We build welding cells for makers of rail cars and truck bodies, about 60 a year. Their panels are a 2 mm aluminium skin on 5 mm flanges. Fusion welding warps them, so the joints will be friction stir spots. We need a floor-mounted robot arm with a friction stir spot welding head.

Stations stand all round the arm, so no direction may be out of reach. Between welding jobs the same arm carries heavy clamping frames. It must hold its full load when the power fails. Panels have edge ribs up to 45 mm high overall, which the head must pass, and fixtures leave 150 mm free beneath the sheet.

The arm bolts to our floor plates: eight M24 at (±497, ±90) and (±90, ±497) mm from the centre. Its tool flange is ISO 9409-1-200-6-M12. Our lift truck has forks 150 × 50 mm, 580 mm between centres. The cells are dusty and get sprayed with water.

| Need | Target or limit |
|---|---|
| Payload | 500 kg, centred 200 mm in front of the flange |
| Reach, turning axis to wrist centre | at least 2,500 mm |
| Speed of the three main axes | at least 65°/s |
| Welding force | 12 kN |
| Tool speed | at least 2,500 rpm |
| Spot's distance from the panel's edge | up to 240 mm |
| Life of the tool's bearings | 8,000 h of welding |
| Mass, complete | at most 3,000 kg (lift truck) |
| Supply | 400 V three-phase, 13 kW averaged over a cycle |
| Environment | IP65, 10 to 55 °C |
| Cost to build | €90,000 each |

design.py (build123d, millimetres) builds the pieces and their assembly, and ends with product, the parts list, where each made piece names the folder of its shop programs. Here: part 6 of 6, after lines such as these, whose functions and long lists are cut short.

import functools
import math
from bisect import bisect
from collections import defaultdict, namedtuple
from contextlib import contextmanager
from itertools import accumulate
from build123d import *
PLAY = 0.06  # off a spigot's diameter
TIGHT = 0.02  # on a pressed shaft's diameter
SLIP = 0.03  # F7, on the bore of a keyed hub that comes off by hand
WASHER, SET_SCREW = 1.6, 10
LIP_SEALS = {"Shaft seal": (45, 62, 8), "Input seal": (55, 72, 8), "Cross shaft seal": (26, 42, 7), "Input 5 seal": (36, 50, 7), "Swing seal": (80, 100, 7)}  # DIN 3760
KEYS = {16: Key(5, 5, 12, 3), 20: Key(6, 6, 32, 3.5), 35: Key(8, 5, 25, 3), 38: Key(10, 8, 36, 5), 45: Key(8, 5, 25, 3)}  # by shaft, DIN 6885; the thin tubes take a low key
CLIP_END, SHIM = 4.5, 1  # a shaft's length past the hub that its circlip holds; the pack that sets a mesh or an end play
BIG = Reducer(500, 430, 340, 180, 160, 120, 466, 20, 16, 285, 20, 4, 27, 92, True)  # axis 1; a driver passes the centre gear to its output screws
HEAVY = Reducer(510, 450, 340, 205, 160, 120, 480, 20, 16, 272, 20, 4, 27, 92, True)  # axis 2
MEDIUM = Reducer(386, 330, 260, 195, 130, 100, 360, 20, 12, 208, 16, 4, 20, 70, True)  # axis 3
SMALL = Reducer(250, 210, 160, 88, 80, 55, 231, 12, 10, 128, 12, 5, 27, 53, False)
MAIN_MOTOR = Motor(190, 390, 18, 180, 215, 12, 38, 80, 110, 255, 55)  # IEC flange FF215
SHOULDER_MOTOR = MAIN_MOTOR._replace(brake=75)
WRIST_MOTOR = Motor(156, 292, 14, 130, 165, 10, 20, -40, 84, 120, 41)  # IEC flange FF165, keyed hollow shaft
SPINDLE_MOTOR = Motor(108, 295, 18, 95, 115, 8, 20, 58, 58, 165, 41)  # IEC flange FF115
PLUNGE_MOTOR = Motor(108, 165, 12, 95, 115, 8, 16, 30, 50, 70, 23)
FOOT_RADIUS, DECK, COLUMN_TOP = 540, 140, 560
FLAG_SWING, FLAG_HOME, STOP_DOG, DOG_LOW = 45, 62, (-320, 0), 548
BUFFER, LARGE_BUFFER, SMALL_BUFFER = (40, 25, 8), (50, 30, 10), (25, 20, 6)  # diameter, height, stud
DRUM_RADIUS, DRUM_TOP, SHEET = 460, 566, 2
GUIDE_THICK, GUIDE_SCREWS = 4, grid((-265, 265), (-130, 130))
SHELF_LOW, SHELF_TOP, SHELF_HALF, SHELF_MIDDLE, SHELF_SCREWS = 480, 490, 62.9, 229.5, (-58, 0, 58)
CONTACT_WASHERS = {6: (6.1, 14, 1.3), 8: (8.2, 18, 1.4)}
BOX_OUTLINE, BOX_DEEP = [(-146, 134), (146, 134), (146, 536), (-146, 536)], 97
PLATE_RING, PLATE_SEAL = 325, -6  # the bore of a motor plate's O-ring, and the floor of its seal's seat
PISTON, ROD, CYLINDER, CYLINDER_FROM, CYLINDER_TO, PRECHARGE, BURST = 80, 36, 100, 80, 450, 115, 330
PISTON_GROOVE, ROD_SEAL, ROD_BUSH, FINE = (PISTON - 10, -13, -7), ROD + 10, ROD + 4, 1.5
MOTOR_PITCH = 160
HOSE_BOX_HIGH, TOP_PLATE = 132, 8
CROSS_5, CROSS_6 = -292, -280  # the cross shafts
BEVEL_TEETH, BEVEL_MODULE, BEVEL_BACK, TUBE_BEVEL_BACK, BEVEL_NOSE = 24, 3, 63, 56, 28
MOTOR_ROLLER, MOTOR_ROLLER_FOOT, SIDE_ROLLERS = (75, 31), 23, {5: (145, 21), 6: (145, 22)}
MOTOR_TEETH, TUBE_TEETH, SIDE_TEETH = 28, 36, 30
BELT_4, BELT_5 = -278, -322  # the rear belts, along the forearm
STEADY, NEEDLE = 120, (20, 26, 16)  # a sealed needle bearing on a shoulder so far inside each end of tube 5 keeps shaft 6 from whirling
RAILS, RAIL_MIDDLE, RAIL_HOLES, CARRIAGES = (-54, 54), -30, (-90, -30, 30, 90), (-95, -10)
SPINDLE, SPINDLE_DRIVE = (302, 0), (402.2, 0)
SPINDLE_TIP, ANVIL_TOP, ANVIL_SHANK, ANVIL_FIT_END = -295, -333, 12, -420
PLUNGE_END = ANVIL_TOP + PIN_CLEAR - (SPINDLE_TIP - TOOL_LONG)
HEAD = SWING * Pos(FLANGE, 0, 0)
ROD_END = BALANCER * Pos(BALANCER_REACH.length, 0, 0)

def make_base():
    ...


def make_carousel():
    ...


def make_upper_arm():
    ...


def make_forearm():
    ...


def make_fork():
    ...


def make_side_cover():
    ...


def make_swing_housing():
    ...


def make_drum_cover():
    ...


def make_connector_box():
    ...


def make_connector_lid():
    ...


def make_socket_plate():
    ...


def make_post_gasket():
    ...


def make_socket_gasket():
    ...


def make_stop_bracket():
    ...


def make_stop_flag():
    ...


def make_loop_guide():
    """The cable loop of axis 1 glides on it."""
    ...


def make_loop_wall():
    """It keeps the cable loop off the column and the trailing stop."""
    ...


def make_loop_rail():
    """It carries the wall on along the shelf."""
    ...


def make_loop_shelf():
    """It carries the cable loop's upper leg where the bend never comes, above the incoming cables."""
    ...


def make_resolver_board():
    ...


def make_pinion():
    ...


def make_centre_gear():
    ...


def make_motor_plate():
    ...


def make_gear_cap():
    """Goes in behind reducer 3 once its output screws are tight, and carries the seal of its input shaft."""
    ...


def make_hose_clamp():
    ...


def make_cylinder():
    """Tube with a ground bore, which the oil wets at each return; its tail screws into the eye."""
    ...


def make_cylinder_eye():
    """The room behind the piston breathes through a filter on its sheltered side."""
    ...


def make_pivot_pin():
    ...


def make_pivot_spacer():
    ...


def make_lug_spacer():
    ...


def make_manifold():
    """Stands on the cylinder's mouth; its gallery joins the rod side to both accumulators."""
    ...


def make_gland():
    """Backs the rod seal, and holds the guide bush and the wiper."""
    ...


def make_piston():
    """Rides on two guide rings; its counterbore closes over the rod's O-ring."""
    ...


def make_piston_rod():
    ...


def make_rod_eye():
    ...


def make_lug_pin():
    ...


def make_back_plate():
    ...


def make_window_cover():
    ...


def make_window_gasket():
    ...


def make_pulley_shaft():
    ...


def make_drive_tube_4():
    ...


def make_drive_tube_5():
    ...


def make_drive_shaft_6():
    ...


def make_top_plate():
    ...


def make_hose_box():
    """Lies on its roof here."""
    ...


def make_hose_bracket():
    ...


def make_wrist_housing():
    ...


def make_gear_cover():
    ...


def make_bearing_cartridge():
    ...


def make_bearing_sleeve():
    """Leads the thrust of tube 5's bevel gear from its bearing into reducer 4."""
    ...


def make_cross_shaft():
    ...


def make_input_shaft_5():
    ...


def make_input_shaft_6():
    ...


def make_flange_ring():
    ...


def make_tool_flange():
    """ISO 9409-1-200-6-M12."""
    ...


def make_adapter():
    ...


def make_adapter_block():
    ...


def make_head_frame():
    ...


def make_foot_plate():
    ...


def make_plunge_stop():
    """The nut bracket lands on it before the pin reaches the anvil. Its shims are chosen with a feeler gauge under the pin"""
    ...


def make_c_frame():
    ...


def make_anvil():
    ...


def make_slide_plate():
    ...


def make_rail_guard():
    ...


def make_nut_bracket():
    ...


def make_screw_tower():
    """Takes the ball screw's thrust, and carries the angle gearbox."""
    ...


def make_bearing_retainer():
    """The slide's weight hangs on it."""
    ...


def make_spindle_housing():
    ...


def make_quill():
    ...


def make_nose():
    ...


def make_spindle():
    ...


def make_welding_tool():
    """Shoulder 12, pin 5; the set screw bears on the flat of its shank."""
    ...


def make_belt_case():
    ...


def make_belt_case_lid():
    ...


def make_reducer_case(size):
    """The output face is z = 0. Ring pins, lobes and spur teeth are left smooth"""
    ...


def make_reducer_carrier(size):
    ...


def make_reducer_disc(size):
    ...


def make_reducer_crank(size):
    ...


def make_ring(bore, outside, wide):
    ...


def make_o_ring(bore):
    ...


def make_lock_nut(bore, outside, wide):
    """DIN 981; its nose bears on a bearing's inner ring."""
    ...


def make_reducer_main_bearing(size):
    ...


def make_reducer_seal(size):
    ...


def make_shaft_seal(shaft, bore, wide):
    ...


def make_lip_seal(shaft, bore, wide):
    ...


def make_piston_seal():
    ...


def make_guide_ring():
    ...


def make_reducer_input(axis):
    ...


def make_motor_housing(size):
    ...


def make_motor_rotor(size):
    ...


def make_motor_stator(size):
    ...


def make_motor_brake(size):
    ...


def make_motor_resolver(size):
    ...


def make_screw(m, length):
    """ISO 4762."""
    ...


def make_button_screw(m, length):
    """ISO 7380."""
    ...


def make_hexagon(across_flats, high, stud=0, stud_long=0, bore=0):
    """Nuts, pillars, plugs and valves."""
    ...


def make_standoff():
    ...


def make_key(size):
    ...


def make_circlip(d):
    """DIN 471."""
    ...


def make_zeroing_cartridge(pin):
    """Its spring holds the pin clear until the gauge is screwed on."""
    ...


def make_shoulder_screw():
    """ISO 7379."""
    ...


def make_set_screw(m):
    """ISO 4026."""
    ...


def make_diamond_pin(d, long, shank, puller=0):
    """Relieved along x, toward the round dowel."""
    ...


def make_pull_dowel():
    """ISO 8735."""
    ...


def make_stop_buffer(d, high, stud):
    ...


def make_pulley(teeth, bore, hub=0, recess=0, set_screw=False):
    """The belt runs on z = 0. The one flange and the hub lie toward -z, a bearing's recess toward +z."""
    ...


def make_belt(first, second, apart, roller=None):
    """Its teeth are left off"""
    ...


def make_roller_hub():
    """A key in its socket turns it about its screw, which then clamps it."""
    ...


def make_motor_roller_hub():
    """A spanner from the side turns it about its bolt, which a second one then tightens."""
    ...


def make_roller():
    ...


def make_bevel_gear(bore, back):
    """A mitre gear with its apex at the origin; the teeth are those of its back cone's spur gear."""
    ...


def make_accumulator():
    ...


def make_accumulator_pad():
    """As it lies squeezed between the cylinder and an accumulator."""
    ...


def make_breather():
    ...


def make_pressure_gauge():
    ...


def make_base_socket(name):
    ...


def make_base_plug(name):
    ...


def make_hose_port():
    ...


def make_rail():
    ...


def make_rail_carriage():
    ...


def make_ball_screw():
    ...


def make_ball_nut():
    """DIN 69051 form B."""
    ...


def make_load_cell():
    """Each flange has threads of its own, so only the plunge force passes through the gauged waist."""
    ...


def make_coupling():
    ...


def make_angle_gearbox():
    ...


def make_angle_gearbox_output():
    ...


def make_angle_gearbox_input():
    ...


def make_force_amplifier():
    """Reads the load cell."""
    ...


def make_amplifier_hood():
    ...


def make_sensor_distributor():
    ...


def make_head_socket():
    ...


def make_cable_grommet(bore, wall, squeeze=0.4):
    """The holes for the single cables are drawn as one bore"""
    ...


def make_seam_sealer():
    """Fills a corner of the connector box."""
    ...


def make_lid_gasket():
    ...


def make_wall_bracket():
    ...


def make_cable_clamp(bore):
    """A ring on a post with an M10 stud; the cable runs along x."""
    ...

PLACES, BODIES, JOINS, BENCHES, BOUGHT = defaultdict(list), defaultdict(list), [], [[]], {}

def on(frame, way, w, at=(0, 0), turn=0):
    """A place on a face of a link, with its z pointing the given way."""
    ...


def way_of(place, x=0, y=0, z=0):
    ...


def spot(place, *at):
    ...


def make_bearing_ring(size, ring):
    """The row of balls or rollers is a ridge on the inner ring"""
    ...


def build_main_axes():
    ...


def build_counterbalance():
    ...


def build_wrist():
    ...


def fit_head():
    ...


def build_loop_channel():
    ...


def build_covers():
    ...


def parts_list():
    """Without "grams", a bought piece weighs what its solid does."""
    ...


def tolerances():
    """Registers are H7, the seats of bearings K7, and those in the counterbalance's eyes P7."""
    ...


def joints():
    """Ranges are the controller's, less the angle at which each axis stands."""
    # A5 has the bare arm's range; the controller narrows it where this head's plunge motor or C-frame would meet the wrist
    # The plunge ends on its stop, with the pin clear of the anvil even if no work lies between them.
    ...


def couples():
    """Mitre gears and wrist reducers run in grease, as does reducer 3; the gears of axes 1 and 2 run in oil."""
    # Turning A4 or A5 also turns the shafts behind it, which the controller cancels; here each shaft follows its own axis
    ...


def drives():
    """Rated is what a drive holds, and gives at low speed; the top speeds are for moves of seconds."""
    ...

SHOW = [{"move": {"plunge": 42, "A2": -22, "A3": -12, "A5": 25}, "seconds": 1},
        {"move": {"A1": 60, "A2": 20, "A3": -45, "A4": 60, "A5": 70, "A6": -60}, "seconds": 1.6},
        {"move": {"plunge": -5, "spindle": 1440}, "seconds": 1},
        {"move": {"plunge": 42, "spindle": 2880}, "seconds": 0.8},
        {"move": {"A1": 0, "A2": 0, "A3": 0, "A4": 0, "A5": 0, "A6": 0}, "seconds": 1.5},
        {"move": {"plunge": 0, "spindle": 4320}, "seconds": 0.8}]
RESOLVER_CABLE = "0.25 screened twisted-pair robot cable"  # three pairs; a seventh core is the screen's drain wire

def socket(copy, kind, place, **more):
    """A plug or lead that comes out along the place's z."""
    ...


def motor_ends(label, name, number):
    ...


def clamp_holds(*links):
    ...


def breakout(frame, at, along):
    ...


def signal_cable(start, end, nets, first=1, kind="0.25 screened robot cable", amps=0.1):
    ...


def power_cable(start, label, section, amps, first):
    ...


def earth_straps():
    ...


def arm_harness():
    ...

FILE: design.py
def head_harness():
    amplifier = PLACES["Force amplifier"][0]
    ends = {"socket": socket("Head socket-1", "lead", on(PLACES["Head socket"][0], "y", 47, (0, 50))),
            "amplifier": socket("Force amplifier-1", "M12 4", on(amplifier, "-y", -32, (18, 55))),
            "distributor": socket("Sensor distributor-1", "lead", on(PLACES["Sensor distributor"][0], "-y", -62, (8, 141))),
            **motor_ends("SPINDLE", "Spindle motor", 1), **motor_ends("PLUNGE", "Plunge motor", 1)}
    holds = {**clamp_holds("flange", "slide"), "plunge": breakout(HEAD, (135, -85, 270), (-0.15, 0.1, 1))}
    runs = [["socket", 78, "head frame", 265, "plunge"], {"via": ["head frame", 248, "slide"], "cover": "braid"}, ["slide", 97, "amplifier"], ["slide", 205, "distributor"]]
    cables = [signal_cable("socket", "amplifier", ["+24V", "FORCE_N", "GND", "FORCE_P"], 27), signal_cable("socket", "distributor", ["+24V", "IN1", "GND", "IN2", "IN3", "IN4"], 31)]
    for k, (label, amps, fork, to_power, to_resolver) in enumerate((("SPINDLE", 8, "slide", 220, 200), ("PLUNGE", 3, "plunge", 210, 180))):
        runs += [[fork, to_power, f"{label} power"], [fork, to_resolver, f"{label} resolver"]]
        cables += [power_cable("socket", label, 1.5, amps, 1 + 13 * k),
                   signal_cable("socket", f"{label} resolver", [f"{label}_{net}" for net in ("EXC_P", "EXC_N", "COS_N", "COS_P", "SIN_N", "SIN_P", "SCREEN")], 7 + 13 * k, RESOLVER_CABLE)]
    cell = {"name": "Load cell", "after": "Force amplifier-1",
            "ends": {"cell": socket("Load cell-1", "lead", on(HEAD, "-y", -17.5, (199, sum(CARRIAGES) / 2))),
                     "amplifier": socket("Force amplifier-1", "M8 4", on(amplifier, "-y", -32, (-18, 55)), fitted_in_place=True)},
            "holds": {"tape": {"by": "tape", "on": "Spindle housing-1", "at": spot(HEAD, 240, -78.5, 50), "along": way_of(HEAD, z=1)}},
            "runs": [["cell", 200, spot(HEAD, 199, -80, -52), spot(HEAD, 215, -105, -20), "tape", 185, "amplifier"]],
            "cables": [signal_cable("cell", "amplifier", ["BRIDGE_P", "SIGNAL_N", "BRIDGE_N", "SIGNAL_P"], kind="0.14 screened cable", amps=0.03)]}
    return [{"name": "Head", "ends": ends, "holds": holds, "runs": runs, "cables": cables}, cell]


def harnesses():
    return arm_harness() + earth_straps() + head_harness()


if __name__ == "__main__":
    build_main_axes()
    build_counterbalance()
    build_wrist()
    fit_head()
    build_loop_channel()
    build_covers()
    assembly = Compound(children=[
        *[place * make_base() for place in PLACES["Base"]],  # Base
        *[place * make_loop_guide() for place in PLACES["Loop guide"]],  # Loop guide
        *[place * make_ring(6.4, 18, WASHER) for place in PLACES["Large washer M6"]],  # Large washer M6
        *[place * make_button_screw(6, 16) for place in PLACES["Button screw M6x16"]],  # Button screw M6x16
        *[place * make_cable_clamp(48) for place in PLACES["Cable clamp 48"]],  # Cable clamp 48
        *[place * make_hexagon(19, SHELF_LOW - DECK - GUIDE_THICK, 10, 16, 10) for place in PLACES["Shelf pillar"]],  # Shelf pillar
        *[place * make_loop_shelf() for place in PLACES["Loop shelf"]],  # Loop shelf
        *[place * make_wall_bracket() for place in PLACES["Wall bracket"]],  # Wall bracket
        *[place * make_loop_rail() for place in PLACES["Loop rail"]],  # Loop rail
        *[place * make_loop_wall() for place in PLACES["Loop wall"]],  # Loop wall
        *[place * make_screw(10, 20) for place in PLACES["Screw M10x20"]],  # Screw M10x20
        *[place * make_reducer_input(1) for place in PLACES["Reducer 1 input"]],  # Reducer 1 input
        *[place * make_reducer_case(BIG) for place in PLACES["Reducer 1 case"]],  # Reducer 1 case
        *[place * make_reducer_carrier(BIG) for place in PLACES["Reducer 1 carrier"]],  # Reducer 1 carrier
        *[place * make_reducer_seal(BIG) for place in PLACES["Reducer 1 seal"]],  # Reducer 1 seal
        *[place * make_reducer_main_bearing(BIG) for place in PLACES["Reducer 1 main bearing"]],  # Reducer 1 main bearing
        *[place * make_reducer_disc(BIG) for place in PLACES["Reducer 1 disc"]],  # Reducer 1 disc
        *[place * make_reducer_crank(BIG) for place in PLACES["Reducer 1 crank"]],  # Reducer 1 crank
        *[place * make_o_ring(BIG.body) for place in PLACES["O-ring 430"]],  # O-ring 430
        *[place * make_screw(20, 200) for place in PLACES["Screw M20x200"]],  # Screw M20x200
        *[place * make_centre_gear() for place in PLACES["Centre gear"]],  # Centre gear
        *[place * make_carousel() for place in PLACES["Carousel"]],  # Carousel
        *[place * make_screw(16, 60) for place in PLACES["Screw M16x60"]],  # Screw M16x60
        *[place * make_ring(0, 40 + TIGHT, 100) for place in PLACES["Stop dog"]],  # Stop dog
        *[place * make_stop_bracket() for place in PLACES["Stop bracket"]],  # Stop bracket
        *[place * make_stop_buffer(*LARGE_BUFFER) for place in PLACES["Flag buffer"]],  # Flag buffer
        *[place * make_stop_buffer(*BUFFER) for place in PLACES["Stop buffer"]],  # Stop buffer
        *[place * make_stop_flag() for place in PLACES["Stop flag"]],  # Stop flag
        *[place * make_shoulder_screw() for place in PLACES["Shoulder screw"]],  # Shoulder screw
        *[place * make_bearing_ring("6206", "inner") for place in PLACES["Bearing 6206 inner ring"]],  # Bearing 6206 inner ring
        *[place * make_bearing_ring("6206", "outer") for place in PLACES["Bearing 6206 outer ring"]],  # Bearing 6206 outer ring
        *[place * make_ring(0, 62.2, 8) for place in PLACES["Sealing cap"]],  # Sealing cap
        *[place * make_motor_rotor(MAIN_MOTOR) for place in PLACES["Main motor rotor"]],  # Main motor rotor
        *[place * make_motor_housing(MAIN_MOTOR) for place in PLACES["Main motor housing"]],  # Main motor housing
        *[place * make_motor_stator(MAIN_MOTOR) for place in PLACES["Main motor stator"]],  # Main motor stator
        *[place * make_motor_brake(MAIN_MOTOR) for place in PLACES["Main motor brake"]],  # Main motor brake
        *[place * make_motor_resolver(MAIN_MOTOR) for place in PLACES["Main motor resolver"]],  # Main motor resolver
        *[place * make_pinion() for place in PLACES["Pinion"]],  # Pinion
        *[place * make_ring(13.5, 44, 4) for place in PLACES["Large washer M12"]],  # Large washer M12
        *[place * make_screw(12, 30) for place in PLACES["Screw M12x30"]],  # Screw M12x30
        *[place * make_screw(12, 35) for place in PLACES["Screw M12x35"]],  # Screw M12x35
        *[place * make_reducer_input(2) for place in PLACES["Reducer 2 input"]],  # Reducer 2 input
        *[place * make_reducer_case(HEAVY) for place in PLACES["Reducer 2 case"]],  # Reducer 2 case
        *[place * make_reducer_carrier(HEAVY) for place in PLACES["Reducer 2 carrier"]],  # Reducer 2 carrier
        *[place * make_reducer_seal(HEAVY) for place in PLACES["Reducer 2 seal"]],  # Reducer 2 seal
        *[place * make_reducer_main_bearing(HEAVY) for place in PLACES["Reducer 2 main bearing"]],  # Reducer 2 main bearing
        *[place * make_reducer_disc(HEAVY) for place in PLACES["Reducer 2 disc"]],  # Reducer 2 disc
        *[place * make_reducer_crank(HEAVY) for place in PLACES["Reducer 2 crank"]],  # Reducer 2 crank
        *[place * make_o_ring(HEAVY.body) for place in PLACES["O-ring 450"]],  # O-ring 450
        *[place * make_upper_arm() for place in PLACES["Upper arm"]],  # Upper arm
        *[place * make_screw(20, 220) for place in PLACES["Screw M20x220"]],  # Screw M20x220
        *[place * make_motor_plate() for place in PLACES["Motor plate"]],  # Motor plate
        *[place * make_o_ring(PLATE_RING) for place in PLACES["O-ring 325"]],  # O-ring 325
        *[place * make_screw(10, 35) for place in PLACES["Screw M10x35"]],  # Screw M10x35
        *[place * make_motor_rotor(SHOULDER_MOTOR) for place in PLACES["Shoulder motor rotor"]],  # Shoulder motor rotor
        *[place * make_motor_housing(SHOULDER_MOTOR) for place in PLACES["Shoulder motor housing"]],  # Shoulder motor housing
        *[place * make_motor_stator(SHOULDER_MOTOR) for place in PLACES["Shoulder motor stator"]],  # Shoulder motor stator
        *[place * make_motor_brake(SHOULDER_MOTOR) for place in PLACES["Shoulder motor brake"]],  # Shoulder motor brake
        *[place * make_motor_resolver(SHOULDER_MOTOR) for place in PLACES["Shoulder motor resolver"]],  # Shoulder motor resolver
        *[place * make_forearm() for place in PLACES["Forearm"]],  # Forearm
        *[place * make_reducer_input(3) for place in PLACES["Reducer 3 input"]],  # Reducer 3 input
        *[place * make_reducer_case(MEDIUM) for place in PLACES["Reducer 3 case"]],  # Reducer 3 case
        *[place * make_reducer_carrier(MEDIUM) for place in PLACES["Reducer 3 carrier"]],  # Reducer 3 carrier
        *[place * make_reducer_seal(MEDIUM) for place in PLACES["Reducer 3 seal"]],  # Reducer 3 seal
        *[place * make_reducer_main_bearing(MEDIUM) for place in PLACES["Reducer 3 main bearing"]],  # Reducer 3 main bearing
        *[place * make_reducer_disc(MEDIUM) for place in PLACES["Reducer 3 disc"]],  # Reducer 3 disc
        *[place * make_reducer_crank(MEDIUM) for place in PLACES["Reducer 3 crank"]],  # Reducer 3 crank
        *[place * make_o_ring(MEDIUM.body) for place in PLACES["O-ring 330"]],  # O-ring 330
        *[place * make_screw(12, 55) for place in PLACES["Screw M12x55"]],  # Screw M12x55
        *[place * make_screw(16, 200) for place in PLACES["Screw M16x200"]],  # Screw M16x200
        *[place * make_gear_cap() for place in PLACES["Gear cap"]],  # Gear cap
        *[place * make_lip_seal(*LIP_SEALS["Input seal"]) for place in PLACES["Input seal"]],  # Input seal
        *[place * make_screw(6, 20) for place in PLACES["Screw M6x20"]],  # Screw M6x20
        *[place * make_hose_clamp() for place in PLACES["Hose clamp"]],  # Hose clamp
        *[place * make_ring(8.4, 16, WASHER) for place in PLACES["Washer M8"]],  # Washer M8
        *[place * make_screw(8, 35) for place in PLACES["Screw M8x35"]],  # Screw M8x35
        *[place * make_lug_spacer() for place in PLACES["Lug spacer"]],  # Lug spacer
        *[place * make_cylinder() for place in PLACES["Cylinder"]],  # Cylinder
        *[place * make_cylinder_eye() for place in PLACES["Cylinder eye"]],  # Cylinder eye
        *[place * make_set_screw(8) for place in PLACES["Brass-tipped set screw"]],  # Brass-tipped set screw
        *[place * make_breather() for place in PLACES["Breather"]],  # Breather
        *[place * make_piston_rod() for place in PLACES["Piston rod"]],  # Piston rod
        *[place * make_o_ring(32) for place in PLACES["O-ring 32"]],  # O-ring 32
        *[place * make_piston() for place in PLACES["Piston"]],  # Piston
        *[place * make_piston_seal() for place in PLACES["Piston seal"]],  # Piston seal
        *[place * make_guide_ring() for place in PLACES["Guide ring"]],  # Guide ring
        *[place * make_o_ring(83) for place in PLACES["O-ring 83"]],  # O-ring 83
        *[place * make_manifold() for place in PLACES["Manifold"]],  # Manifold
        *[place * make_shaft_seal(ROD, ROD_SEAL, 7) for place in PLACES["Rod seal"]],  # Rod seal
        *[place * make_gland() for place in PLACES["Gland"]],  # Gland
        *[place * make_ring(ROD + PLAY, ROD_BUSH + TIGHT, 20) for place in PLACES["Guide bush"]],  # Guide bush
        *[place * make_lip_seal(ROD, ROD_SEAL, 7) for place in PLACES["Wiper"]],  # Wiper
        *[place * make_screw(10, 80) for place in PLACES["Screw M10x80"]],  # Screw M10x80
        *[place * make_rod_eye() for place in PLACES["Rod eye"]],  # Rod eye
        *[place * make_accumulator_pad() for place in PLACES["Accumulator pad"]],  # Accumulator pad
        *[place * make_accumulator() for place in PLACES["Accumulator"]],  # Accumulator
        *[place * make_hexagon(24, 6, 20, 11) for place in PLACES["Gallery plug"]],  # Gallery plug
        *[place * make_pressure_gauge() for place in PLACES["Pressure gauge"]],  # Pressure gauge
        *[place * make_hexagon(17, 30, 12, 11) for place in PLACES["Fill valve"]],  # Fill valve
        *[place * make_hexagon(17, 14, 12, 11) for place in PLACES["Bursting disc"]],  # Bursting disc
        *[place * make_bearing_ring("NNF5012", "inner") for place in PLACES["Bearing NNF5012 inner ring"]],  # Bearing NNF5012 inner ring
        *[place * make_bearing_ring("NNF5012", "outer") for place in PLACES["Bearing NNF5012 outer ring"]],  # Bearing NNF5012 outer ring
        *[place * make_pivot_spacer() for place in PLACES["Pivot spacer"]],  # Pivot spacer
        *[place * make_bearing_ring("NNF5008", "inner") for place in PLACES["Bearing NNF5008 inner ring"]],  # Bearing NNF5008 inner ring
        *[place * make_bearing_ring("NNF5008", "outer") for place in PLACES["Bearing NNF5008 outer ring"]],  # Bearing NNF5008 outer ring
        *[place * make_pivot_pin() for place in PLACES["Pivot pin"]],  # Pivot pin
        *[place * make_ring(0, 95.2, 8) for place in PLACES["Eye cap"]],  # Eye cap
        *[place * make_lug_pin() for place in PLACES["Lug pin"]],  # Lug pin
        *[place * make_set_screw(8) for place in PLACES["Set screw M8x10"]],  # Set screw M8x10
        *[place * make_drive_tube_4() for place in PLACES["Drive tube 4"]],  # Drive tube 4
        *[place * make_circlip(45) for place in PLACES["Circlip 45"]],  # Circlip 45
        *[place * make_bearing_ring("6009", "inner") for place in PLACES["Bearing 6009 inner ring"]],  # Bearing 6009 inner ring
        *[place * make_bearing_ring("6009", "outer") for place in PLACES["Bearing 6009 outer ring"]],  # Bearing 6009 outer ring
        *[place * make_key(KEYS[35]) for place in PLACES["Low key"]],  # Low key
        *[place * make_pulley(TUBE_TEETH, 45, 8, 55) for place in PLACES["Tube 4 pulley"]],  # Tube 4 pulley
        *[place * make_lip_seal(*LIP_SEALS["Shaft seal"]) for place in PLACES["Shaft seal"]],  # Shaft seal
        *[place * make_reducer_input(4) for place in PLACES["Wrist reducer input"]],  # Wrist reducer input
        *[place * make_reducer_case(SMALL) for place in PLACES["Wrist reducer case"]],  # Wrist reducer case
        *[place * make_reducer_carrier(SMALL) for place in PLACES["Wrist reducer carrier"]],  # Wrist reducer carrier
        *[place * make_reducer_seal(SMALL) for place in PLACES["Wrist reducer seal"]],  # Wrist reducer seal
        *[place * make_reducer_main_bearing(SMALL) for place in PLACES["Wrist reducer main bearing"]],  # Wrist reducer main bearing
        *[place * make_reducer_disc(SMALL) for place in PLACES["Wrist reducer disc"]],  # Wrist reducer disc
        *[place * make_reducer_crank(SMALL) for place in PLACES["Wrist reducer crank"]],  # Wrist reducer crank
        *[place * make_o_ring(SMALL.body) for place in PLACES["O-ring 210"]],  # O-ring 210
        *[place * make_wrist_housing() for place in PLACES["Wrist housing"]],  # Wrist housing
        *[place * make_screw(10, 60) for place in PLACES["Screw M10x60"]],  # Screw M10x60
        *[place * make_fork() for place in PLACES["Fork"]],  # Fork
        *[place * make_stop_buffer(*SMALL_BUFFER) for place in PLACES["Wrist buffer"]],  # Wrist buffer
        *[place * make_bearing_ring("61907", "inner") for place in PLACES["Bearing 61907 inner ring"]],  # Bearing 61907 inner ring

        *[place * make_bearing_ring("61907", "outer") for place in PLACES["Bearing 61907 outer ring"]],  # Bearing 61907 outer ring
        *[place * make_bearing_sleeve() for place in PLACES["Bearing sleeve"]],  # Bearing sleeve
        *[place * make_screw(12, 60) for place in PLACES["Screw M12x60"]],  # Screw M12x60
        *[place * make_drive_tube_5() for place in PLACES["Drive tube 5"]],  # Drive tube 5
        *[place * make_ring(NEEDLE[0] + SLIP, *NEEDLE[1:]) for place in PLACES["Needle bearing"]],  # Needle bearing
        *[place * make_ring(35.1, 41, 8) for place in PLACES["Spacer 35"]],  # Spacer 35
        *[place * make_bevel_gear(35, TUBE_BEVEL_BACK) for place in PLACES["Tube bevel gear"]],  # Tube bevel gear
        *[place * make_circlip(35) for place in PLACES["Circlip 35"]],  # Circlip 35
        *[place * make_bearing_cartridge() for place in PLACES["Bearing cartridge"]],  # Bearing cartridge
        *[place * make_o_ring(76) for place in PLACES["O-ring 76"]],  # O-ring 76
        *[place * make_bearing_ring("6204", "inner") for place in PLACES["Bearing 6204 inner ring"]],  # Bearing 6204 inner ring
        *[place * make_bearing_ring("6204", "outer") for place in PLACES["Bearing 6204 outer ring"]],  # Bearing 6204 outer ring
        *[place * make_cross_shaft() for place in PLACES["Cross shaft"]],  # Cross shaft
        *[place * make_lip_seal(*LIP_SEALS["Cross shaft seal"]) for place in PLACES["Cross shaft seal"]],  # Cross shaft seal
        *[place * make_ring(20.1, 28, SHIM) for place in PLACES["Shim pack"]],  # Shim pack
        *[place * make_key(KEYS[20]) for place in PLACES["Key"]],  # Key
        *[place * make_bevel_gear(20, BEVEL_BACK) for place in PLACES["Bevel gear"]],  # Bevel gear
        *[place * make_circlip(20) for place in PLACES["Circlip 20"]],  # Circlip 20
        *[place * make_screw(8, 20) for place in PLACES["Screw M8x20"]],  # Screw M8x20
        *[place * make_drive_shaft_6() for place in PLACES["Drive shaft 6"]],  # Drive shaft 6
        *[place * make_gear_cover() for place in PLACES["Gear cover"]],  # Gear cover
        *[place * make_screw(6, 16) for place in PLACES["Screw M6x16"]],  # Screw M6x16
        *[place * make_pulley_shaft() for place in PLACES["Pulley shaft"]],  # Pulley shaft
        *[place * make_bearing_ring("NUP204", "inner") for place in PLACES["Bearing NUP204 inner ring"]],  # Bearing NUP204 inner ring
        *[place * make_bearing_ring("NUP204", "outer") for place in PLACES["Bearing NUP204 outer ring"]],  # Bearing NUP204 outer ring
        *[place * make_belt(MOTOR_TEETH, TUBE_TEETH, MOTOR_PITCH, MOTOR_ROLLER) for place in PLACES["Motor belt"]],  # Motor belt
        *[place * make_pulley(MOTOR_TEETH, 20, BELT_4 - BELT_5) for place in PLACES["Motor pulley"]],  # Motor pulley
        *[place * make_roller() for place in PLACES["Motor roller"]],  # Motor roller
        *[place * make_motor_roller_hub() for place in PLACES["Motor roller hub"]],  # Motor roller hub
        *[place * make_hexagon(16, 6.4, 10, 65) for place in PLACES["Bolt M10x65"]],  # Bolt M10x65
        *[place * make_roller() for place in PLACES["Roller"]],  # Roller
        *[place * make_roller_hub() for place in PLACES["Roller hub"]],  # Roller hub
        *[place * make_screw(10, 45) for place in PLACES["Screw M10x45"]],  # Screw M10x45
        *[place * make_pulley(TUBE_TEETH, 35) for place in PLACES["Tube 5 pulley"]],  # Tube 5 pulley
        *[place * make_ring(0, 8, 24) for place in PLACES["Dowel 8x24"]],  # Dowel 8x24
        *[place * make_diamond_pin(8, 24, 13.5) for place in PLACES["Diamond pin"]],  # Diamond pin
        *[place * make_back_plate() for place in PLACES["Back plate"]],  # Back plate
        *[place * make_motor_rotor(WRIST_MOTOR) for place in PLACES["Wrist motor rotor"]],  # Wrist motor rotor
        *[place * make_motor_housing(WRIST_MOTOR) for place in PLACES["Wrist motor housing"]],  # Wrist motor housing
        *[place * make_motor_stator(WRIST_MOTOR) for place in PLACES["Wrist motor stator"]],  # Wrist motor stator
        *[place * make_motor_brake(WRIST_MOTOR) for place in PLACES["Wrist motor brake"]],  # Wrist motor brake
        *[place * make_motor_resolver(WRIST_MOTOR) for place in PLACES["Wrist motor resolver"]],  # Wrist motor resolver
        *[place * make_screw(10, 30) for place in PLACES["Screw M10x30"]],  # Screw M10x30
        *[place * make_window_gasket() for place in PLACES["Window gasket"]],  # Window gasket
        *[place * make_window_cover() for place in PLACES["Window cover"]],  # Window cover
        *[place * make_swing_housing() for place in PLACES["Swing housing"]],  # Swing housing
        *[place * make_lip_seal(*LIP_SEALS["Swing seal"]) for place in PLACES["Swing seal"]],  # Swing seal
        *[place * make_bearing_ring("6016", "inner") for place in PLACES["Bearing 6016 inner ring"]],  # Bearing 6016 inner ring
        *[place * make_bearing_ring("6016", "outer") for place in PLACES["Bearing 6016 outer ring"]],  # Bearing 6016 outer ring
        *[place * make_input_shaft_6() for place in PLACES["Input shaft 6"]],  # Input shaft 6
        *[place * make_bearing_ring("6208", "inner") for place in PLACES["Bearing 6208 inner ring"]],  # Bearing 6208 inner ring
        *[place * make_bearing_ring("6208", "outer") for place in PLACES["Bearing 6208 outer ring"]],  # Bearing 6208 outer ring
        *[place * make_pull_dowel() for place in PLACES["Pull dowel"]],  # Pull dowel
        *[place * make_diamond_pin(12, 50, 34, 6) for place in PLACES["Large diamond pin"]],  # Large diamond pin
        *[place * make_diamond_pin(12, 24, 11.5) for place in PLACES["Carrier diamond pin"]],  # Carrier diamond pin
        *[place * make_screw(12, 50) for place in PLACES["Screw M12x50"]],  # Screw M12x50
        *[place * make_input_shaft_5() for place in PLACES["Input shaft 5"]],  # Input shaft 5
        *[place * make_lip_seal(*LIP_SEALS["Input 5 seal"]) for place in PLACES["Input 5 seal"]],  # Input 5 seal
        *[place * make_ring(40, 49.8, 2.5) for place in PLACES["Support ring"]],  # Support ring
        *[place * make_bearing_ring("6006", "inner") for place in PLACES["Bearing 6006 inner ring"]],  # Bearing 6006 inner ring
        *[place * make_bearing_ring("6006", "outer") for place in PLACES["Bearing 6006 outer ring"]],  # Bearing 6006 outer ring
        *[place * make_pulley(SIDE_TEETH, 20) for place in PLACES["Pulley"]],  # Pulley
        *[place * make_belt(SIDE_TEETH, SIDE_TEETH, -CROSS_5, SIDE_ROLLERS[5]) for place in PLACES["Wrist belt 5"]],  # Wrist belt 5
        *[place * make_side_cover() for place in PLACES["Side cover"]],  # Side cover
        *[place * make_screw(6, 30) for place in PLACES["Screw M6x30"]],  # Screw M6x30
        *[place * make_belt(SIDE_TEETH, SIDE_TEETH, -CROSS_6, SIDE_ROLLERS[6]) for place in PLACES["Wrist belt 6"]],  # Wrist belt 6
        *[place * make_flange_ring() for place in PLACES["Flange ring"]],  # Flange ring
        *[place * make_tool_flange() for place in PLACES["Tool flange"]],  # Tool flange
        *[place * make_hexagon(17, 7, 12, 9) for place in PLACES["Oil plug"]],  # Oil plug
        *[place * make_zeroing_cartridge(18) for place in PLACES["Zeroing cartridge 18"]],  # Zeroing cartridge 18
        *[place * make_zeroing_cartridge(46) for place in PLACES["Zeroing cartridge 46"]],  # Zeroing cartridge 46
        *[place * make_ring(0, 12, 24) for place in PLACES["Dowel 12x24"]],  # Dowel 12x24
        *[place * make_adapter() for place in PLACES["Adapter"]],  # Adapter
        *[place * make_adapter_block() for place in PLACES["Adapter block"]],  # Adapter block
        *[place * make_head_frame() for place in PLACES["Head frame"]],  # Head frame
        *[place * make_screw(12, 40) for place in PLACES["Screw M12x40"]],  # Screw M12x40
        *[place * make_rail() for place in PLACES["Rail"]],  # Rail
        *[place * make_screw(5, 20) for place in PLACES["Screw M5x20"]],  # Screw M5x20
        *[place * make_rail_carriage() for place in PLACES["Rail carriage"]],  # Rail carriage
        *[place * make_screw_tower() for place in PLACES["Screw tower"]],  # Screw tower
        *[place * make_bearing_ring("7204", "inner") for place in PLACES["Bearing 7204 inner ring"]],  # Bearing 7204 inner ring
        *[place * make_bearing_ring("7204", "outer") for place in PLACES["Bearing 7204 outer ring"]],  # Bearing 7204 outer ring
        *[place * make_bearing_retainer() for place in PLACES["Bearing retainer"]],  # Bearing retainer
        *[place * make_screw(5, 12) for place in PLACES["Screw M5x12"]],  # Screw M5x12
        *[place * make_ball_screw() for place in PLACES["Ball screw"]],  # Ball screw
        *[place * make_ball_nut() for place in PLACES["Ball nut"]],  # Ball nut
        *[place * make_lock_nut(20, 32, 6) for place in PLACES["Lock nut"]],  # Lock nut
        *[place * make_coupling() for place in PLACES["Coupling"]],  # Coupling
        *[place * make_load_cell() for place in PLACES["Load cell"]],  # Load cell
        *[place * make_nut_bracket() for place in PLACES["Nut bracket"]],  # Nut bracket
        *[place * make_screw(10, 50) for place in PLACES["Screw M10x50"]],  # Screw M10x50
        *[place * make_angle_gearbox() for place in PLACES["Angle gearbox"]],  # Angle gearbox
        *[place * make_angle_gearbox_output() for place in PLACES["Angle gearbox output"]],  # Angle gearbox output
        *[place * make_angle_gearbox_input() for place in PLACES["Angle gearbox input"]],  # Angle gearbox input
        *[place * make_motor_rotor(PLUNGE_MOTOR) for place in PLACES["Plunge motor rotor"]],  # Plunge motor rotor
        *[place * make_motor_housing(PLUNGE_MOTOR) for place in PLACES["Plunge motor housing"]],  # Plunge motor housing
        *[place * make_motor_stator(PLUNGE_MOTOR) for place in PLACES["Plunge motor stator"]],  # Plunge motor stator
        *[place * make_motor_brake(PLUNGE_MOTOR) for place in PLACES["Plunge motor brake"]],  # Plunge motor brake
        *[place * make_motor_resolver(PLUNGE_MOTOR) for place in PLACES["Plunge motor resolver"]],  # Plunge motor resolver
        *[place * make_screw(8, 25) for place in PLACES["Screw M8x25"]],  # Screw M8x25
        *[place * make_slide_plate() for place in PLACES["Slide plate"]],  # Slide plate
        *[place * make_ring(0, 16, 28) for place in PLACES["Dowel 16x28"]],  # Dowel 16x28
        *[place * make_rail_guard() for place in PLACES["Rail guard"]],  # Rail guard
        *[place * make_spindle_housing() for place in PLACES["Spindle housing"]],  # Spindle housing
        *[place * make_spindle() for place in PLACES["Spindle"]],  # Spindle
        *[place * make_bearing_ring("7307", "inner") for place in PLACES["Bearing 7307 inner ring"]],  # Bearing 7307 inner ring
        *[place * make_bearing_ring("7307", "outer") for place in PLACES["Bearing 7307 outer ring"]],  # Bearing 7307 outer ring
        *[place * make_lock_nut(35, 52, 8) for place in PLACES["Spindle nut"]],  # Spindle nut
        *[place * make_quill() for place in PLACES["Quill"]],  # Quill
        *[place * make_screw(8, 80) for place in PLACES["Screw M8x80"]],  # Screw M8x80
        *[place * make_nose() for place in PLACES["Nose"]],  # Nose
        *[place * make_screw(6, 60) for place in PLACES["Screw M6x60"]],  # Screw M6x60
        *[place * make_welding_tool() for place in PLACES["Welding tool"]],  # Welding tool
        *[place * make_belt_case() for place in PLACES["Belt case"]],  # Belt case
        *[place * make_pulley(SIDE_TEETH, 20, 0, 0, True) for place in PLACES["Spindle pulley"]],  # Spindle pulley
        *[place * make_set_screw(6) for place in PLACES["Set screw M6x10"]],  # Set screw M6x10
        *[place * make_belt(SIDE_TEETH, SIDE_TEETH, SPINDLE_DRIVE[0] - SPINDLE[0]) for place in PLACES["Spindle belt"]],  # Spindle belt
        *[place * make_belt_case_lid() for place in PLACES["Belt case lid"]],  # Belt case lid
        *[place * make_motor_rotor(SPINDLE_MOTOR) for place in PLACES["Spindle motor rotor"]],  # Spindle motor rotor
        *[place * make_motor_housing(SPINDLE_MOTOR) for place in PLACES["Spindle motor housing"]],  # Spindle motor housing
        *[place * make_motor_stator(SPINDLE_MOTOR) for place in PLACES["Spindle motor stator"]],  # Spindle motor stator
        *[place * make_motor_brake(SPINDLE_MOTOR) for place in PLACES["Spindle motor brake"]],  # Spindle motor brake
        *[place * make_motor_resolver(SPINDLE_MOTOR) for place in PLACES["Spindle motor resolver"]],  # Spindle motor resolver
        *[place * make_force_amplifier() for place in PLACES["Force amplifier"]],  # Force amplifier
        *[place * make_amplifier_hood() for place in PLACES["Amplifier hood"]],  # Amplifier hood
        *[place * make_sensor_distributor() for place in PLACES["Sensor distributor"]],  # Sensor distributor
        *[place * make_head_socket() for place in PLACES["Head socket"]],  # Head socket
        *[place * make_c_frame() for place in PLACES["C-frame"]],  # C-frame
        *[place * make_anvil() for place in PLACES["Anvil"]],  # Anvil
        *[place * make_foot_plate() for place in PLACES["Foot plate"]],  # Foot plate
        *[place * make_screw(16, 30) for place in PLACES["Screw M16x30"]],  # Screw M16x30
        *[place * make_plunge_stop() for place in PLACES["Plunge stop"]],  # Plunge stop
        *[place * make_screw(16, 40) for place in PLACES["Screw M16x40"]],  # Screw M16x40
        *[place * make_screw(12, 100) for place in PLACES["Screw M12x100"]],  # Screw M12x100
        *[place * make_cable_clamp(35) for place in PLACES["Cable clamp 35"]],  # Cable clamp 35
        *[place * make_cable_clamp(23) for place in PLACES["Cable clamp 23"]],  # Cable clamp 23
        *[place * make_cable_clamp(26) for place in PLACES["Cable clamp 26"]],  # Cable clamp 26
        *[place * make_cable_clamp(21) for place in PLACES["Cable clamp 21"]],  # Cable clamp 21
        *[place * make_cable_clamp(17) for place in PLACES["Cable clamp 17"]],  # Cable clamp 17
        *[place * make_cable_grommet(35, 20) for place in PLACES["Cable grommet"]],  # Cable grommet
        *[place * make_top_plate() for place in PLACES["Top plate"]],  # Top plate
        *[place * make_hexagon(13, HOSE_BOX_HIGH - SHEET, 0, 0, 6) for place in PLACES["Long pillar"]],  # Long pillar
        *[place * make_hose_bracket() for place in PLACES["Hose bracket"]],  # Hose bracket
        *[place * make_screw(10, 25) for place in PLACES["Screw M10x25"]],  # Screw M10x25
        *[place * make_hose_box() for place in PLACES["Hose box"]],  # Hose box
        *[place * make_hose_port() for place in PLACES["Hose port"]],  # Hose port
        *[place * make_hexagon(68, 4, 64, 10) for place in PLACES["Port plug"]],  # Port plug
        *[place * make_ring(64, 76, 6) for place in PLACES["Port nut"]],  # Port nut
        *[place * make_cable_grommet(48, 14, 4) for place in PLACES["Post grommet"]],  # Post grommet
        *[place * make_post_gasket() for place in PLACES["Post gasket"]],  # Post gasket
        *[place * make_connector_box() for place in PLACES["Connector box"]],  # Connector box
        *[place * make_seam_sealer() for place in PLACES["Seam sealer"]],  # Seam sealer
        *[place * make_standoff() for place in PLACES["Standoff"]],  # Standoff
        *[place * make_ring(0, 6, 16) for place in PLACES["Earth stud"]],  # Earth stud
        *[place * make_ring(*CONTACT_WASHERS[6]) for place in PLACES["Contact washer M6"]],  # Contact washer M6
        *[place * make_hexagon(10, 5.2, 0, 0, 6) for place in PLACES["Earth nut"]],  # Earth nut
        *[place * make_ring(*CONTACT_WASHERS[8]) for place in PLACES["Contact washer M8"]],  # Contact washer M8
        *[place * make_screw(8, 16) for place in PLACES["Earth screw"]],  # Earth screw
        *[place * make_hexagon(13, BOX_DEEP - SHEET, 0, 0, 6) for place in PLACES["Short pillar"]],  # Short pillar
        *[place * make_resolver_board() for place in PLACES["Resolver board"]],  # Resolver board
        *[place * make_screw(4, 8) for place in PLACES["Screw M4x8"]],  # Screw M4x8
        *[place * make_screw(8, 16) for place in PLACES["Screw M8x16"]],  # Screw M8x16
        *[place * make_connector_lid() for place in PLACES["Connector lid"]],  # Connector lid
        *[place * make_lid_gasket() for place in PLACES["Lid gasket"]],  # Lid gasket
        *[place * make_socket_gasket() for place in PLACES["Socket gasket"]],  # Socket gasket
        *[place * make_socket_plate() for place in PLACES["Socket plate"]],  # Socket plate
        *[place * make_base_socket("Base") for place in PLACES["Base socket"]],  # Base socket
        *[place * make_base_socket("Data") for place in PLACES["Data socket"]],  # Data socket
        *[place * make_base_socket("Wrist") for place in PLACES["Wrist socket"]],  # Wrist socket
        *[place * make_screw(4, 45) for place in PLACES["Screw M4x45"]],  # Screw M4x45
        *[place * make_base_plug("Base") for place in PLACES["Base plug"]],  # Base plug
        *[place * make_base_plug("Data") for place in PLACES["Data plug"]],  # Data plug
        *[place * make_base_plug("Wrist") for place in PLACES["Wrist plug"]],  # Wrist plug
        *[place * make_drum_cover() for place in PLACES["Drum cover"]],  # Drum cover
    ])
    product = {
        "name": "Six-axis industrial robot arm, 500 kg payload, with friction stir spot welding head",
        "yearly": 60,
        "pieces": parts_list(),
        "tolerances": tolerances(),
        "bodies": dict(BODIES),
        "joins": JOINS,
        "joints": joints(),
        "loops": [{"between": ["rod", "upper arm"], "at": spot(ROD_END), "axis": way_of(ROD_END, y=1)}],
        "stops": [{"joint": "stop flag", "at": hand * FLAG_SWING, "between": ["Stop flag-1", f"Flag buffer-{k + 1}"]} for k, hand in enumerate((1, -1))]
                 + [{"joint": "plunge", "at": PLUNGE_END, "between": ["Nut bracket-1", "Plunge stop-1"]}],
        "followers": [{"joint": "stop flag", "between": ["Stop flag-1", "Stop dog-1"], "pushed": True}],
        "couples": couples(),
        "drives": drives(),
        "tools": [{"on": "Tool flange-1", "at": spot(HEAD), "payload_kg": 500}],
        "harnesses": harnesses(),
        "order": BENCHES[0],
        "show": SHOW,
        "stands": False,
        "mounted": ["Base-1"],
        # IP65 is the arm's; the head's rails and ball screw lie open
        "spec": {"grams": 2490000, "volts": 400, "watts": 13000, "ip": 65, "celsius": [10, 55],
                 "loads": [{"on": "Anvil-1", "newtons": 12000, "way": way_of(HEAD, z=-1), "at": spot(HEAD, *SPINDLE, ANVIL_TOP)}, {"in": "Cylinder-1", "bar": BURST}]},
    }
